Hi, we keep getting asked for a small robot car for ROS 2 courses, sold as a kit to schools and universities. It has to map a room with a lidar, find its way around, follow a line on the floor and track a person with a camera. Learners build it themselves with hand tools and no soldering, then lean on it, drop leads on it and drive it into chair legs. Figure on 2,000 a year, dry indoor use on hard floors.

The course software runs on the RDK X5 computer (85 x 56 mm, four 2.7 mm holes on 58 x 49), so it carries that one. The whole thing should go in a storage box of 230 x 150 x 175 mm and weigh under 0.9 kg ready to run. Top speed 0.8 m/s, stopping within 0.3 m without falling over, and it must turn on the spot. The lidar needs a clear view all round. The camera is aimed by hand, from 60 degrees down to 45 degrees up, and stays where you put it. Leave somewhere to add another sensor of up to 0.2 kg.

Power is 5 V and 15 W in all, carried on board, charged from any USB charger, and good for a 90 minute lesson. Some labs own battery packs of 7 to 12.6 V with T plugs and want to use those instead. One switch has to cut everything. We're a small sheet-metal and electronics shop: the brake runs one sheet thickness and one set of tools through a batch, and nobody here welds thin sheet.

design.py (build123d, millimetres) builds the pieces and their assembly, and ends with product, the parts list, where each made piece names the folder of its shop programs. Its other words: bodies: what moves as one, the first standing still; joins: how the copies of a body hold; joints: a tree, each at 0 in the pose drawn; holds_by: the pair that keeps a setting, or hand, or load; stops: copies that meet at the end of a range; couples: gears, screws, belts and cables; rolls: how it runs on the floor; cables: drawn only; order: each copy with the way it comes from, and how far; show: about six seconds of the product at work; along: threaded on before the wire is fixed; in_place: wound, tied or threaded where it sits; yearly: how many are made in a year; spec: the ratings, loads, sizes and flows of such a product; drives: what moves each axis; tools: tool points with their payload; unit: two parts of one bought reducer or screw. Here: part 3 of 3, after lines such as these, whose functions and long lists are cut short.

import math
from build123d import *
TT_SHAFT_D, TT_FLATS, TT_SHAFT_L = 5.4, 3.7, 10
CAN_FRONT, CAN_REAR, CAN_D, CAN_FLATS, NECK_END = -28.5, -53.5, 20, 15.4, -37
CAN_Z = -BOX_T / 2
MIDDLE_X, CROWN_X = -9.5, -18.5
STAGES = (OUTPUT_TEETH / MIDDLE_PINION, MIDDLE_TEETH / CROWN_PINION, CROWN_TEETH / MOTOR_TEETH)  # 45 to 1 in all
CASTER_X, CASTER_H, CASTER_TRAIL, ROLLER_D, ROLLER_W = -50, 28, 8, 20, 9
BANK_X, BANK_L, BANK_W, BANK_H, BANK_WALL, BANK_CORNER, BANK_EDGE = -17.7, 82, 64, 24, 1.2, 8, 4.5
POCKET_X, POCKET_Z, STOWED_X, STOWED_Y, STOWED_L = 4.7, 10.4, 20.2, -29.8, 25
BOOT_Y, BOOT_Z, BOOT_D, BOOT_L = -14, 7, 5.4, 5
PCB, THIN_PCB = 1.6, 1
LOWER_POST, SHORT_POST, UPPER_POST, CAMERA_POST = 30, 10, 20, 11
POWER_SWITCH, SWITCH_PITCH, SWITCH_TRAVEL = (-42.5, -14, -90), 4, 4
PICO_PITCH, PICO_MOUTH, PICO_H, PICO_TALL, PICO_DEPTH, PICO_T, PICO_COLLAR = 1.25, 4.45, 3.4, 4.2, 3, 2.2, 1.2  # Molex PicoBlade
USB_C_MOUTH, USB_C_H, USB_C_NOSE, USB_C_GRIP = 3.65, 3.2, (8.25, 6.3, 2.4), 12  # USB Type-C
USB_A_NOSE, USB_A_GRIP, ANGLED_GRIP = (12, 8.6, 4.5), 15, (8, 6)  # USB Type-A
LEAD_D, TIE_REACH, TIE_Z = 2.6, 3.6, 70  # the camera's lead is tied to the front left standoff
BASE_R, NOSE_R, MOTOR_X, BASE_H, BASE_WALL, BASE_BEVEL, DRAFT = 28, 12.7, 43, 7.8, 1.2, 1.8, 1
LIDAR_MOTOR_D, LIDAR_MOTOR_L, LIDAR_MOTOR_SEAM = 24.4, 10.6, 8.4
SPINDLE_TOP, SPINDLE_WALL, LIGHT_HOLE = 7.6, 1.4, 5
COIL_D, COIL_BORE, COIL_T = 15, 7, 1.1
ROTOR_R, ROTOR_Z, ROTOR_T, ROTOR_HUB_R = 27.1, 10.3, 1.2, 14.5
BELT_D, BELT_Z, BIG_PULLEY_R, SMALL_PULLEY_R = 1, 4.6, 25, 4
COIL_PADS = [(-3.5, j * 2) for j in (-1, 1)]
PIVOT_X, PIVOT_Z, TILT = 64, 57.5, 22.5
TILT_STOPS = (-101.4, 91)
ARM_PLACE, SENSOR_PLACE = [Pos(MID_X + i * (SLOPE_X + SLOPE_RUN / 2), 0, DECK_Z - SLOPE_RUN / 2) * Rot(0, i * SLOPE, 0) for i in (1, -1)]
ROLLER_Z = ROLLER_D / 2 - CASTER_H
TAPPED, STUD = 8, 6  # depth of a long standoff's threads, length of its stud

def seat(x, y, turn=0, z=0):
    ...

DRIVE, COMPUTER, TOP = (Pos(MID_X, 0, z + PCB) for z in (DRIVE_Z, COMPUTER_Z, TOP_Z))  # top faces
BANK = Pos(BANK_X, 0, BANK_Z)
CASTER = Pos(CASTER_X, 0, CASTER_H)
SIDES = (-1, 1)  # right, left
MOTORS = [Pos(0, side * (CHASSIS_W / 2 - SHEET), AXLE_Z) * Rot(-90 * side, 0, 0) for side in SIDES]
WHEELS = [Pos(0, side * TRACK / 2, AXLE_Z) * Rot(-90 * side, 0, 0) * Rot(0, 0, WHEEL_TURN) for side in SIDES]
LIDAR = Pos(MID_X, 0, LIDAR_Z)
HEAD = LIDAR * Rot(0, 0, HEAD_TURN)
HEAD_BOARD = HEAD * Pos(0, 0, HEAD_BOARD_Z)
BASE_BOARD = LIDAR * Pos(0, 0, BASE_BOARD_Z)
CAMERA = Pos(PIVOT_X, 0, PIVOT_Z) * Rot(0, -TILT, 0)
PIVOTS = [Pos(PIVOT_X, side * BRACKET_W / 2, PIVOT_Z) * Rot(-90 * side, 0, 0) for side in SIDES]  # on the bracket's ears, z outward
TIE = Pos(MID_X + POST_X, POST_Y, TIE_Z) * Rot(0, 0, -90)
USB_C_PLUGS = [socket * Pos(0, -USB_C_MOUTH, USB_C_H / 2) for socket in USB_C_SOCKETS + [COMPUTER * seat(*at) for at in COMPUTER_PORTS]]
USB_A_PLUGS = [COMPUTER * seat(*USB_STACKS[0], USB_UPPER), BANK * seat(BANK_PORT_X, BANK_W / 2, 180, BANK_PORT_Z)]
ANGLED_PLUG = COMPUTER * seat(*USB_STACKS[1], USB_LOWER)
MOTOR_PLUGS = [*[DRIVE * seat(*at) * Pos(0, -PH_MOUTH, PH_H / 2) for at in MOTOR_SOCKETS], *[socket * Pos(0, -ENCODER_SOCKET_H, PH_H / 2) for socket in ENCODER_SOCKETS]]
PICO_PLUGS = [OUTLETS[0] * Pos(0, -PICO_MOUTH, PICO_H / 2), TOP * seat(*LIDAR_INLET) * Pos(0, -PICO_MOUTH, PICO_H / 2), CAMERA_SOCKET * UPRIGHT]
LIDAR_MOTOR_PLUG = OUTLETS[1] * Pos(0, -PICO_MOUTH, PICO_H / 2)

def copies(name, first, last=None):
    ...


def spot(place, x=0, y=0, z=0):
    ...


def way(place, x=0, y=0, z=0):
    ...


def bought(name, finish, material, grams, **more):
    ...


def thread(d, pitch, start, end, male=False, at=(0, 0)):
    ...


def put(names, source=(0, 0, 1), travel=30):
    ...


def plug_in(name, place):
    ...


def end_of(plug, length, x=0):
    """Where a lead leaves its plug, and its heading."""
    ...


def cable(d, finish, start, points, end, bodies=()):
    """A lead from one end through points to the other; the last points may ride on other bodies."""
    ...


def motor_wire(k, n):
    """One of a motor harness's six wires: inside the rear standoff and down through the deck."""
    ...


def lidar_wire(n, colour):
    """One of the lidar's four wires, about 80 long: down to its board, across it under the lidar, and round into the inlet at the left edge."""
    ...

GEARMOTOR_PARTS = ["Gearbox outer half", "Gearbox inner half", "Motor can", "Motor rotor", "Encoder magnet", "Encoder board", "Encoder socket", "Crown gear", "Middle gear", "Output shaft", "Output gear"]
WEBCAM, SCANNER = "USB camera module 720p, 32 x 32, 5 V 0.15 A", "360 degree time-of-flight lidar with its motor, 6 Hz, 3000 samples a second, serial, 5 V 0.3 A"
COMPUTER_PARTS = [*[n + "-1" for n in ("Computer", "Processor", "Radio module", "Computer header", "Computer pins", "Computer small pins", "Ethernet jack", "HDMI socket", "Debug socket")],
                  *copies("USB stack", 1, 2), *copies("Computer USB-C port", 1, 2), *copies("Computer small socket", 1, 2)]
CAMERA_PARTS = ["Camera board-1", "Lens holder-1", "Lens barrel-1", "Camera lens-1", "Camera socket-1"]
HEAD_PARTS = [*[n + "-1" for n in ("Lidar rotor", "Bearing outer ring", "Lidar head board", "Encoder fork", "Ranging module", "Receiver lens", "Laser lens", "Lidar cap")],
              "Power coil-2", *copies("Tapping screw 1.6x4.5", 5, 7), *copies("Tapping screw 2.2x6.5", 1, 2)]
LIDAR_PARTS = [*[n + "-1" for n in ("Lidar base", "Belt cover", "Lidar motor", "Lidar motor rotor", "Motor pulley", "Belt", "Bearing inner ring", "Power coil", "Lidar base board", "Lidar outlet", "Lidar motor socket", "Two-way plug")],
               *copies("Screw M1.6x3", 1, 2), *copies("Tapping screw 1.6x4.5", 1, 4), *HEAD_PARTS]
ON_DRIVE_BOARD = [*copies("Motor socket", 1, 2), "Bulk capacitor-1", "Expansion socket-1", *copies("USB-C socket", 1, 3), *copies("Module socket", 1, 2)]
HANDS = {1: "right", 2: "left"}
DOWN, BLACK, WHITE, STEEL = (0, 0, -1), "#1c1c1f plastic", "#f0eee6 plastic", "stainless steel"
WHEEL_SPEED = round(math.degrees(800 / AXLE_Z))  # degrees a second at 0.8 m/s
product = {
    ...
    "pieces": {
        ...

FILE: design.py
        "Tapping screw 1.6x4.5": bought(SCANNER, "blackened steel", "steel", 0.13),
        "Tapping screw 2.2x6.5": bought(SCANNER, "blackened steel", "steel", 0.35),
        "Camera board": bought(WEBCAM, "#2a2b28 plastic", "FR4", 3.5),
        "Lens holder": bought(WEBCAM, BLACK, "PC", 1),
        "Lens barrel": bought(WEBCAM, BLACK, "aluminium", 3),
        "Camera lens": bought(WEBCAM, "clear", "glass", 0.5),
        "Camera socket": bought(WEBCAM, BLACK, "PA6", 0.2),
        "USB-C plug": bought("USB Type-C plug of a lead, 3 A", BLACK, "PVC", 2.5),
        "USB-A plug": bought("USB Type-A plug of a lead, 3 A", BLACK, "PVC", 5),
        "Angled USB-A plug": bought("down-angled USB Type-A plug of a lead", BLACK, "PVC", 4),
        "Motor plug": bought("JST PH plug PHR-6, 2 A", WHITE, "PA6", 0.6),
        "Four-way plug": bought("PicoBlade plug 51021-0400, 1 A", WHITE, "PA6", 0.1),
        "Lower standoff": bought("brass standoff M3 x 30, female", "brass", "brass", 3.6, threads=[thread(3, 0.5, 0, TAPPED), thread(3, 0.5, LOWER_POST, LOWER_POST - TAPPED)]),
        "Short standoff": bought("brass standoff M2.5 x 10, female", "brass", "brass", 0.8, threads=[thread(2.5, 0.45, 0, SHORT_POST)]),
        "Upper standoff": bought("brass standoff M2.5 x 20 + 6, male and female", "brass", "brass", 2.9, threads=[thread(2.5, 0.45, 0, -STUD, True), thread(2.5, 0.45, UPPER_POST, UPPER_POST - TAPPED)]),
        "Camera standoff": bought("brass standoff M2 x 11, female", "brass", "brass", 0.45, threads=[thread(2, 0.4, 0, CAMERA_POST)]),
        "Grommet": bought("oval grommet for a slot 21 x 8 in sheet of 2", "black rubber", "rubber EPDM", 0.4),
        "Cable tie": bought("nylon cable tie 2.5", BLACK, "PA6", 0.1, flexible=True),
        "Clinch stud": {"bought": "STUD M3x10"},
        "Clinch nut": {"bought": "CLINCH M3", "finish": "blackened steel"},
        "Wave washer": {"bought": "DIN137 M3", "finish": "blackened steel"},
        "Friction washer": {"bought": "NYLON M3", "finish": BLACK},
        "Screw M3x8": {"bought": "ISO7045 M3x8"},
        "Screw M3x10": {"bought": "ISO7045 M3x10"},
        "Button screw M3x25": {"bought": "ISO7380 M3x25", "finish": "zinc steel"},
        "Lock nut M3": {"bought": "ISO10511 M3"},
        "Screw M2.5x6": {"bought": "ISO7045 M2.5x6"},
        "Screw M2x5": {"bought": "ISO7045 M2x5", "finish": "blackened steel"},
    },
    "bodies": {
        "frame": ["Chassis-1"],
        **{f"{hand} wheel": [f"Rim-{k}", f"Tyre-{k}", f"Output shaft-{k}", f"Output gear-{k}"] for k, hand in HANDS.items()},
        **{f"{hand} middle gear": [f"Middle gear-{k}"] for k, hand in HANDS.items()},
        **{f"{hand} crown gear": [f"Crown gear-{k}"] for k, hand in HANDS.items()},
        **{f"{hand} rotor": [f"Motor rotor-{k}", f"Encoder magnet-{k}"] for k, hand in HANDS.items()},
        "switch knob": ["Switch knob-1"],
        "caster fork": ["Caster fork-1"],
        "caster wheel": ["Caster wheel-1"],
        "lidar head": HEAD_PARTS,
        "lidar pulley": ["Lidar motor rotor-1", "Motor pulley-1"],
        "camera": ["Camera bracket-1", *CAMERA_PARTS, *copies("Camera standoff", 1, 4), *copies("Screw M2x5", 1, 8), "Four-way plug-3"],
    },
    "joins": [
        *[[f"Rim-{k}", f"Output shaft-{k}", "press"] for k in HANDS],
        *[[f"Tyre-{k}", f"Rim-{k}", "clamp"] for k in HANDS],
        *[[pad, other, "glue"] for pad in copies("Hook-and-loop pad", 1, 2) for other in ("Chassis-1", "Power bank-1")],  # each half is stuck on, and the halves peel apart to free the bank
        *[[part, "Drive board-1", "solder"] for part in [*ON_DRIVE_BOARD, *copies("T plug blade", 1, 2), *copies("Switch leg", 1, 3), *copies("Switch low leg", 1, 3), *copies("Serial pin", 1, 3)]],
        *[["Serial header-1", pin, "press"] for pin in copies("Serial pin", 1, 3)], ["Computer header-1", "Computer pins-1", "press"],
        *[[part, "Lidar board-1", "solder"] for part in ("USB-C socket-4", "Lidar inlet-1")],
        *[[stud, "Chassis-1", "press"] for stud in copies("Clinch stud", 1, 2)], *[[nut, "Camera arm-1", "press"] for nut in copies("Clinch nut", 1, 2)], ["Cable tie-1", "Lower standoff-4", "tie"],
        *[[part, "Computer-1", "solder"] for part in COMPUTER_PARTS[1:] if part != "Computer header-1"],
        ["Memory card-1", "Computer-1", "press"], *[["Inertial module-1", socket, "press"] for socket in copies("Module socket", 1, 2)],
        *[[plug, socket, "press"] for plug, socket in zip(copies("USB-C plug", 1, 6), copies("USB-C socket", 1, 4) + copies("Computer USB-C port", 1, 2))],
        *[[plug, socket, "press"] for plug, socket in zip(copies("Motor plug", 1, 4), copies("Motor socket", 1, 2) + copies("Encoder socket", 1, 2))],
        *[[plug, socket, "press"] for plug, socket in zip(copies("Four-way plug", 1, 3), ("Lidar outlet-1", "Lidar inlet-1", "Camera socket-1"))],
        ["USB-A plug-1", "USB stack-1", "press"], ["USB-A plug-2", "Power bank-1", "press"], ["Angled USB-A plug-1", "USB stack-2", "press"],
    ],
    "joints": [
        *[{"name": f"{hand} {name}", "type": "hinge", "on": "frame", "moves": f"{hand} {name}", "at": spot(MOTORS[k - 1], x, 0, CAN_Z), "axis": axis}
          for k, hand in HANDS.items() for name, x, axis in (("wheel", 0, [0, 1, 0]), ("middle gear", MIDDLE_X, [0, 1, 0]), ("crown gear", CROWN_X, [0, 1, 0]), ("rotor", CAN_FRONT, [1, 0, 0]))],
        {"name": "caster swivel", "type": "hinge", "on": "frame", "moves": "caster fork", "at": spot(CASTER, z=-4), "axis": [0, 0, 1]},
        {"name": "caster roll", "type": "hinge", "on": "caster fork", "moves": "caster wheel", "at": spot(CASTER, -CASTER_TRAIL, 0, ROLLER_Z), "axis": [0, 1, 0]},
        {"name": "lidar", "type": "hinge", "on": "frame", "moves": "lidar head", "at": spot(LIDAR, z=BELT_Z), "axis": [0, 0, 1]},
        {"name": "lidar motor", "type": "hinge", "on": "frame", "moves": "lidar pulley", "at": spot(LIDAR, MOTOR_X), "axis": [0, 0, 1]},
        # The thumb screws run in the arm's clinch nuts: fingers free and clamp the tilt, and the wave washers keep some friction when it is eased
        {"name": "camera tilt", "type": "hinge", "on": "frame", "moves": "camera", "at": [PIVOT_X, 0, PIVOT_Z], "axis": [0, -1, 0], "range": list(TILT_STOPS), "holds_by": ["Friction washer-1", "Camera bracket-1"]},
        {"name": "power switch", "type": "slide", "on": "frame", "moves": "switch knob", "at": spot(DRIVE * seat(*POWER_SWITCH), 2, -11, 4), "axis": way(seat(*POWER_SWITCH), -1), "range": [0, SWITCH_TRAVEL]},
    ],
    "stops": [{"joint": "camera tilt", "at": angle, "between": ["Camera bracket-1", "Camera arm-1"]} for angle in TILT_STOPS],
    "couples": [
        *[{"follows": f"{hand} {follower}", "drive": f"{hand} {driver}", "ratio": ratio, "between": [f"{a}-{k}", f"{b}-{k}"], "unit": True} for k, hand in HANDS.items()
          for follower, driver, ratio, a, b in (("middle gear", "wheel", -STAGES[0], "Middle gear", "Output gear"), ("crown gear", "middle gear", -STAGES[1], "Crown gear", "Middle gear"),
                                                ("rotor", "crown gear", SIDES[k - 1] * STAGES[2], "Motor rotor", "Crown gear"))],
        {"follows": "lidar motor", "drive": "lidar", "between": ["Motor pulley-1", "Lidar rotor-1"], "belt": "Belt-1"},
    ],
    "drives": [
        # The peak is what the driver's 0.51 A gives; the gearmotor alone would stall at 0.12 N m and 1.1 A, which the 3 A bank can't feed.
        # The mass centre lies 14 behind the axle and 68 high, so the caster lifts at 2 m/s2: the microcontroller ramps every stop and reversal at 1.3 m/s2 (0.25 m from top speed) and holds reversing to 0.6 m/s.
        # Switched off, reset or overloaded, the driver lets the wheels coast.
        *[{"joint": f"{hand} wheel", "by": [f"Motor can-{k}", f"Motor rotor-{k}"], "rated": 0.04, "peak": 0.05, "speed": WHEEL_SPEED} for k, hand in HANDS.items()],
        {"joint": "lidar", "by": ["Lidar motor-1", "Lidar motor rotor-1"], "rated": 0.003, "peak": 0.01, "speed": 2160},
    ],
    "tools": [{"on": "Chassis-1", "at": spot(SENSOR_PLACE, z=15), "payload_kg": 0.2}],
    "rolls": {"along": [1, 0, 0], "wheels": [["right wheel", "Tyre-1"], ["left wheel", "Tyre-2"], ["caster roll", "Caster wheel-1"]]},
    # Rails. 5 V 3 A from the power bank, by a USB-A to USB-C lead, through the drive board's 4 A fuse, a transistor that blocks back-feed, and the slide switch, which is the stop and cuts everything.
    #   The T plug, which stands empty, takes a pack of 7 to 12.6 V through its own fuse, the switch's second pole, a transistor against reversal and a 5 V 3 A step-down converter, and joins ahead of the switch. A pack shuts the bank out.
    #   3.3 V 0.1 A from the drive board's regulator: microcontroller, serial bridge, both encoders, inertial module.
    #   Motor rail, 5 V through a current limiter: 0.67 A, and 0.73 A at most. So the bank gives 2.1 + 0.1 + 0.73 = 2.93 A at most, whatever the wheels or the program do.
    # Wheel motors, 0.25 A cruising and 0.4 A at rated torque: each a bridge of the DRV8833, which has dead time and cuts out on a short or heat, by two wires of its six-wire harness (2 A); the other four serve the encoder.
    #   Sense resistors chop each at 0.51 A; both stalled, they draw 0.55 A from the motor rail. Near top speed the limiter leaves each 0.33 A.
    # Computer, 1.6 A, and 2.1 A with camera and lidar: USB-C lead from the drive board. A second lead, from its other USB-C port set as host, carries its speed commands to the board's serial bridge,
    #   and new firmware after the boot and reset keys are pressed.
    # Camera, 0.15 A: its own USB lead from the computer. Lidar, 0.3 A: USB lead to the lidar board with its 1 A fuse, then four wires to the lidar, which governs its own motor and feeds its own head.
    # On both boards the USB data pair passes a TVS array at its socket
    "cables": [
        cable(3.4, "#e6cfb2 rubber", (spot(BANK, STOWED_X + STOWED_L, STOWED_Y, POCKET_Z), (1, -0.45, 0)),  # the bank's own lead, stowed as a loop
              [(40.5, -35.5, 67.5), (52.5, -39.5, 75), (62.5, -42, 85), (70.5, -40, 92), (73.5, -32, 93.5), (68, -24, 91), (58, -21.5, 83), (45, -20.5, 72.5), (36.5, -16.5, 65)], (spot(BANK, BANK_L / 2 + BOOT_L, BOOT_Y, BOOT_Z), (1, 0, 0))),
        cable(LEAD_D, "black rubber", end_of(USB_A_PLUGS[0], USB_A_GRIP),  # camera
              [(-91, -19, 105), (-98, -19.5, 94.5), (-92, -21, 84.5), (-79, -22, 80.8), (-62, -22.3, 80.8), (-46, -15, 80.8), (-32, 0, 80.8), (-12, 16, 80.8), (10, 21, 80.8), (22, 23, 80.6),
               spot(TIE, TIE_REACH, 0, 2.5), spot(TIE, TIE_REACH, 0, -2), (36, 20, 59.5), (46, 13, 56.5), (58, 8, 55), (67.5, 3, 49)],
              end_of(PICO_PLUGS[2], PICO_COLLAR), ("camera", "camera")),
        cable(3, "black rubber", end_of(USB_A_PLUGS[1], USB_A_GRIP), [(-43.5, 61.5, 76.5)], end_of(USB_C_PLUGS[0], USB_C_GRIP)),  # supply
        cable(3, "black rubber", end_of(USB_C_PLUGS[1], USB_C_GRIP), [(1.5, 59.5, 92)], end_of(USB_C_PLUGS[4], USB_C_GRIP)),  # computer's supply
        cable(2.6, "black rubber", end_of(USB_C_PLUGS[2], USB_C_GRIP), [(-32, 57, 91), (-13, 53, 99)], end_of(USB_C_PLUGS[5], USB_C_GRIP)),  # commands
        cable(2.4, "black rubber", end_of(USB_C_PLUGS[3], USB_C_GRIP), [(-32, 51, 114), (-45, 50, 104), (-57, 40, 96), (-63, 26, 89.5), (-65.5, 15, 86.2), (-66, 7.3, 86.3)],  # lidar; it dips under the Ethernet jack
              (spot(ANGLED_PLUG, 0, -ANGLED_GRIP[0] / 2, -ANGLED_GRIP[1]), DOWN)),
        *[motor_wire(k, n) for k in (0, 1) for n in range(6)],
        *[lidar_wire(n, colour) for n, colour in enumerate(("green", "yellow", "red", "orange"))],
        *[cable(0.7, colour + " rubber", end_of(LIDAR_MOTOR_PLUG, PICO_COLLAR, lane * PICO_PITCH), [], (spot(LIDAR, MOTOR_X - LIDAR_MOTOR_D / 2 - 0.5, 4 - 2 * lane, -8.4), (-1, 0, 0))) for lane, colour in ((-0.5, "red"), (0.5, "black"))],
        *[cable(0.25, "copper", (spot(LIDAR, -COIL_BORE / 2, y / 3, SPINDLE_TOP + 0.5), (1, 0, 0)), [spot(LIDAR, -1.8, y / 3, SPINDLE_TOP - 1.4)], (spot(BASE_BOARD, x, y, THIN_PCB), (0, 0, 1))) for x, y in COIL_PADS],
        *[cable(0.25, "copper", (spot(HEAD, -COIL_BORE / 2, y / 3, ROTOR_Z - 0.7), (1, 0, 0)), [spot(HEAD, -1.7, y / 3, ROTOR_Z + 0.7)], (spot(HEAD_BOARD, x, y), way(HEAD, -1, 0, 0)), ("lidar head",) * 3) for x, y in COIL_PADS],
    ],
    "order": [
        put("Chassis-1"), put(copies("Clinch stud", 1, 2)), put("Grommet-1"),
        put(copies("Lower standoff", 1, 4)), put(copies("Screw M3x8", 3, 6), DOWN, 40),
        {"group": "arm", "steps": [put("Camera arm-1"), *[put(f"Clinch nut-{k}", way(PIVOTS[k - 1], z=-1), 8) for k in HANDS]]},
        put("@arm", way(ARM_PLACE, z=1)), put(copies("Screw M3x10", 1, 2), way(ARM_PLACE, z=1)), put(copies("Lock nut M3", 9, 10), way(ARM_PLACE, z=-1), 8),

        *[step for k in HANDS for step in (
            {"put": [f"{name}-{k}" for name in GEARMOTOR_PARTS] + copies("Gear pin", 2 * k - 1, 2 * k), "path": [way(MOTORS[k - 1], z=-TT_SHAFT_L - 1), [0, 0, -40]]},
            put(copies("Button screw M3x25", 2 * k - 1, 2 * k), way(MOTORS[k - 1], z=1)), put(copies("Lock nut M3", 2 * k - 1, 2 * k), way(MOTORS[k - 1], z=-1), 8), plug_in(f"Motor plug-{k + 2}", MOTOR_PLUGS[k + 1]))],
        {"group": "caster", "steps": [put("Caster bracket-1"), put(["Caster plate-1", "Caster balls-1", "Caster fork-1", "Caster wheel-1"], DOWN),
                                      *[put(f"Lock nut M3-{k + 4}", (SIDES[k - 1], 0, 0), 12) for k in HANDS], put(copies("Screw M3x8", 1, 2))]},
        put("@caster", DOWN, 50), put(copies("Lock nut M3", 7, 8), DOWN),
        *[step for k, hand in HANDS.items() for step in (
            {"group": f"{hand} wheel", "steps": [put(f"Rim-{k}"), put(f"Tyre-{k}", way(WHEELS[k - 1], z=1))]}, put(f"@{hand} wheel", way(WHEELS[k - 1], z=1), 15))],
        put(copies("Hook-and-loop pad", 1, 2)),
        put(["Power bank-1", *copies("Power bank cell", 1, 2), "Power bank board-1", "Stowed plug-1", "Stowed plug nose-1", "Lead boot-1"], travel=40),
        {"group": "drive board", "steps": [
            put("Drive board-1"), put(ON_DRIVE_BOARD), put(["T plug-1", *copies("T plug blade", 1, 2)]), put(["Power switch-1", "Switch knob-1", *copies("Switch leg", 1, 3), *copies("Switch low leg", 1, 3)]), put(["Serial header-1", *copies("Serial pin", 1, 3)]),
            put("Inertial module-1"), put(copies("Short standoff", 1, 4)), put(copies("Screw M2.5x6", 1, 4), DOWN)]},
        put("@drive board"), put(copies("Screw M3x8", 7, 10)),
        put(COMPUTER_PARTS), put("Memory card-1", (1, 0, 0), 15), put(copies("Upper standoff", 1, 4)),
        {"group": "lidar board", "steps": [put("Lidar board-1"), put(["USB-C socket-4", "Lidar inlet-1"]), put(copies("Short standoff", 5, 7)), put(copies("Screw M2.5x6", 9, 11), DOWN)]},
        put("@lidar board"), put(copies("Screw M2.5x6", 5, 8)),
        {"group": "lidar", "steps": [put(LIDAR_PARTS), plug_in("Four-way plug-1", PICO_PLUGS[0])]},  # it goes on with its lead laid out to the left
        put("@lidar"), put(copies("Screw M2.5x6", 12, 14)), plug_in("Four-way plug-2", PICO_PLUGS[1]),
        {"group": "camera", "steps": [
            put("Camera bracket-1"), put(copies("Camera standoff", 1, 4), way(CAMERA, 1)), put(copies("Screw M2x5", 1, 4), way(CAMERA, -1)),
            put(CAMERA_PARTS, way(CAMERA, 1)), put(copies("Screw M2x5", 5, 8), way(CAMERA, 1)), plug_in("Four-way plug-3", PICO_PLUGS[2])]},
        put("@camera", way(CAMERA, 1)),
        *[step for k, hand in HANDS.items() for step in (
            {"group": f"{hand} knob", "steps": [put(f"{name}-{k}", way(PIVOTS[k - 1], z=-1), 12) for name in ("Thumb screw", "Wave washer", "Friction washer")]}, put(f"@{hand} knob", way(PIVOTS[k - 1], z=1), 12))],
        {"put": ["Cable tie-1"], "in_place": "tied"},
        *[plug_in(f"Motor plug-{k}", MOTOR_PLUGS[k - 1]) for k in HANDS],
        *[plug_in(name, place) for name, place in zip(copies("USB-C plug", 1, 6) + ["Angled USB-A plug-1"] + copies("USB-A plug", 1, 2), USB_C_PLUGS + [ANGLED_PLUG] + USB_A_PLUGS)],
    ],
    "show": [
        {"move": {"power switch": SWITCH_TRAVEL}, "seconds": 0.3},
        {"move": {"camera tilt": -TILT, "lidar": 360}, "seconds": 0.7},
        {"move": {"roll": 220, "lidar": 1080}, "seconds": 2},
        {"move": {"caster swivel": 180, "camera tilt": -55, "lidar": 1440}, "seconds": 1},
        {"move": {"roll": 0, "camera tilt": 45, "lidar": 2160}, "seconds": 2},
        {"move": {"caster swivel": 360, "camera tilt": 0, "lidar": 2520}, "seconds": 1},
    ],
    "spec": {"size": [180, 132, 154], "grams": 785, "volts": 5, "watts": 15},
}
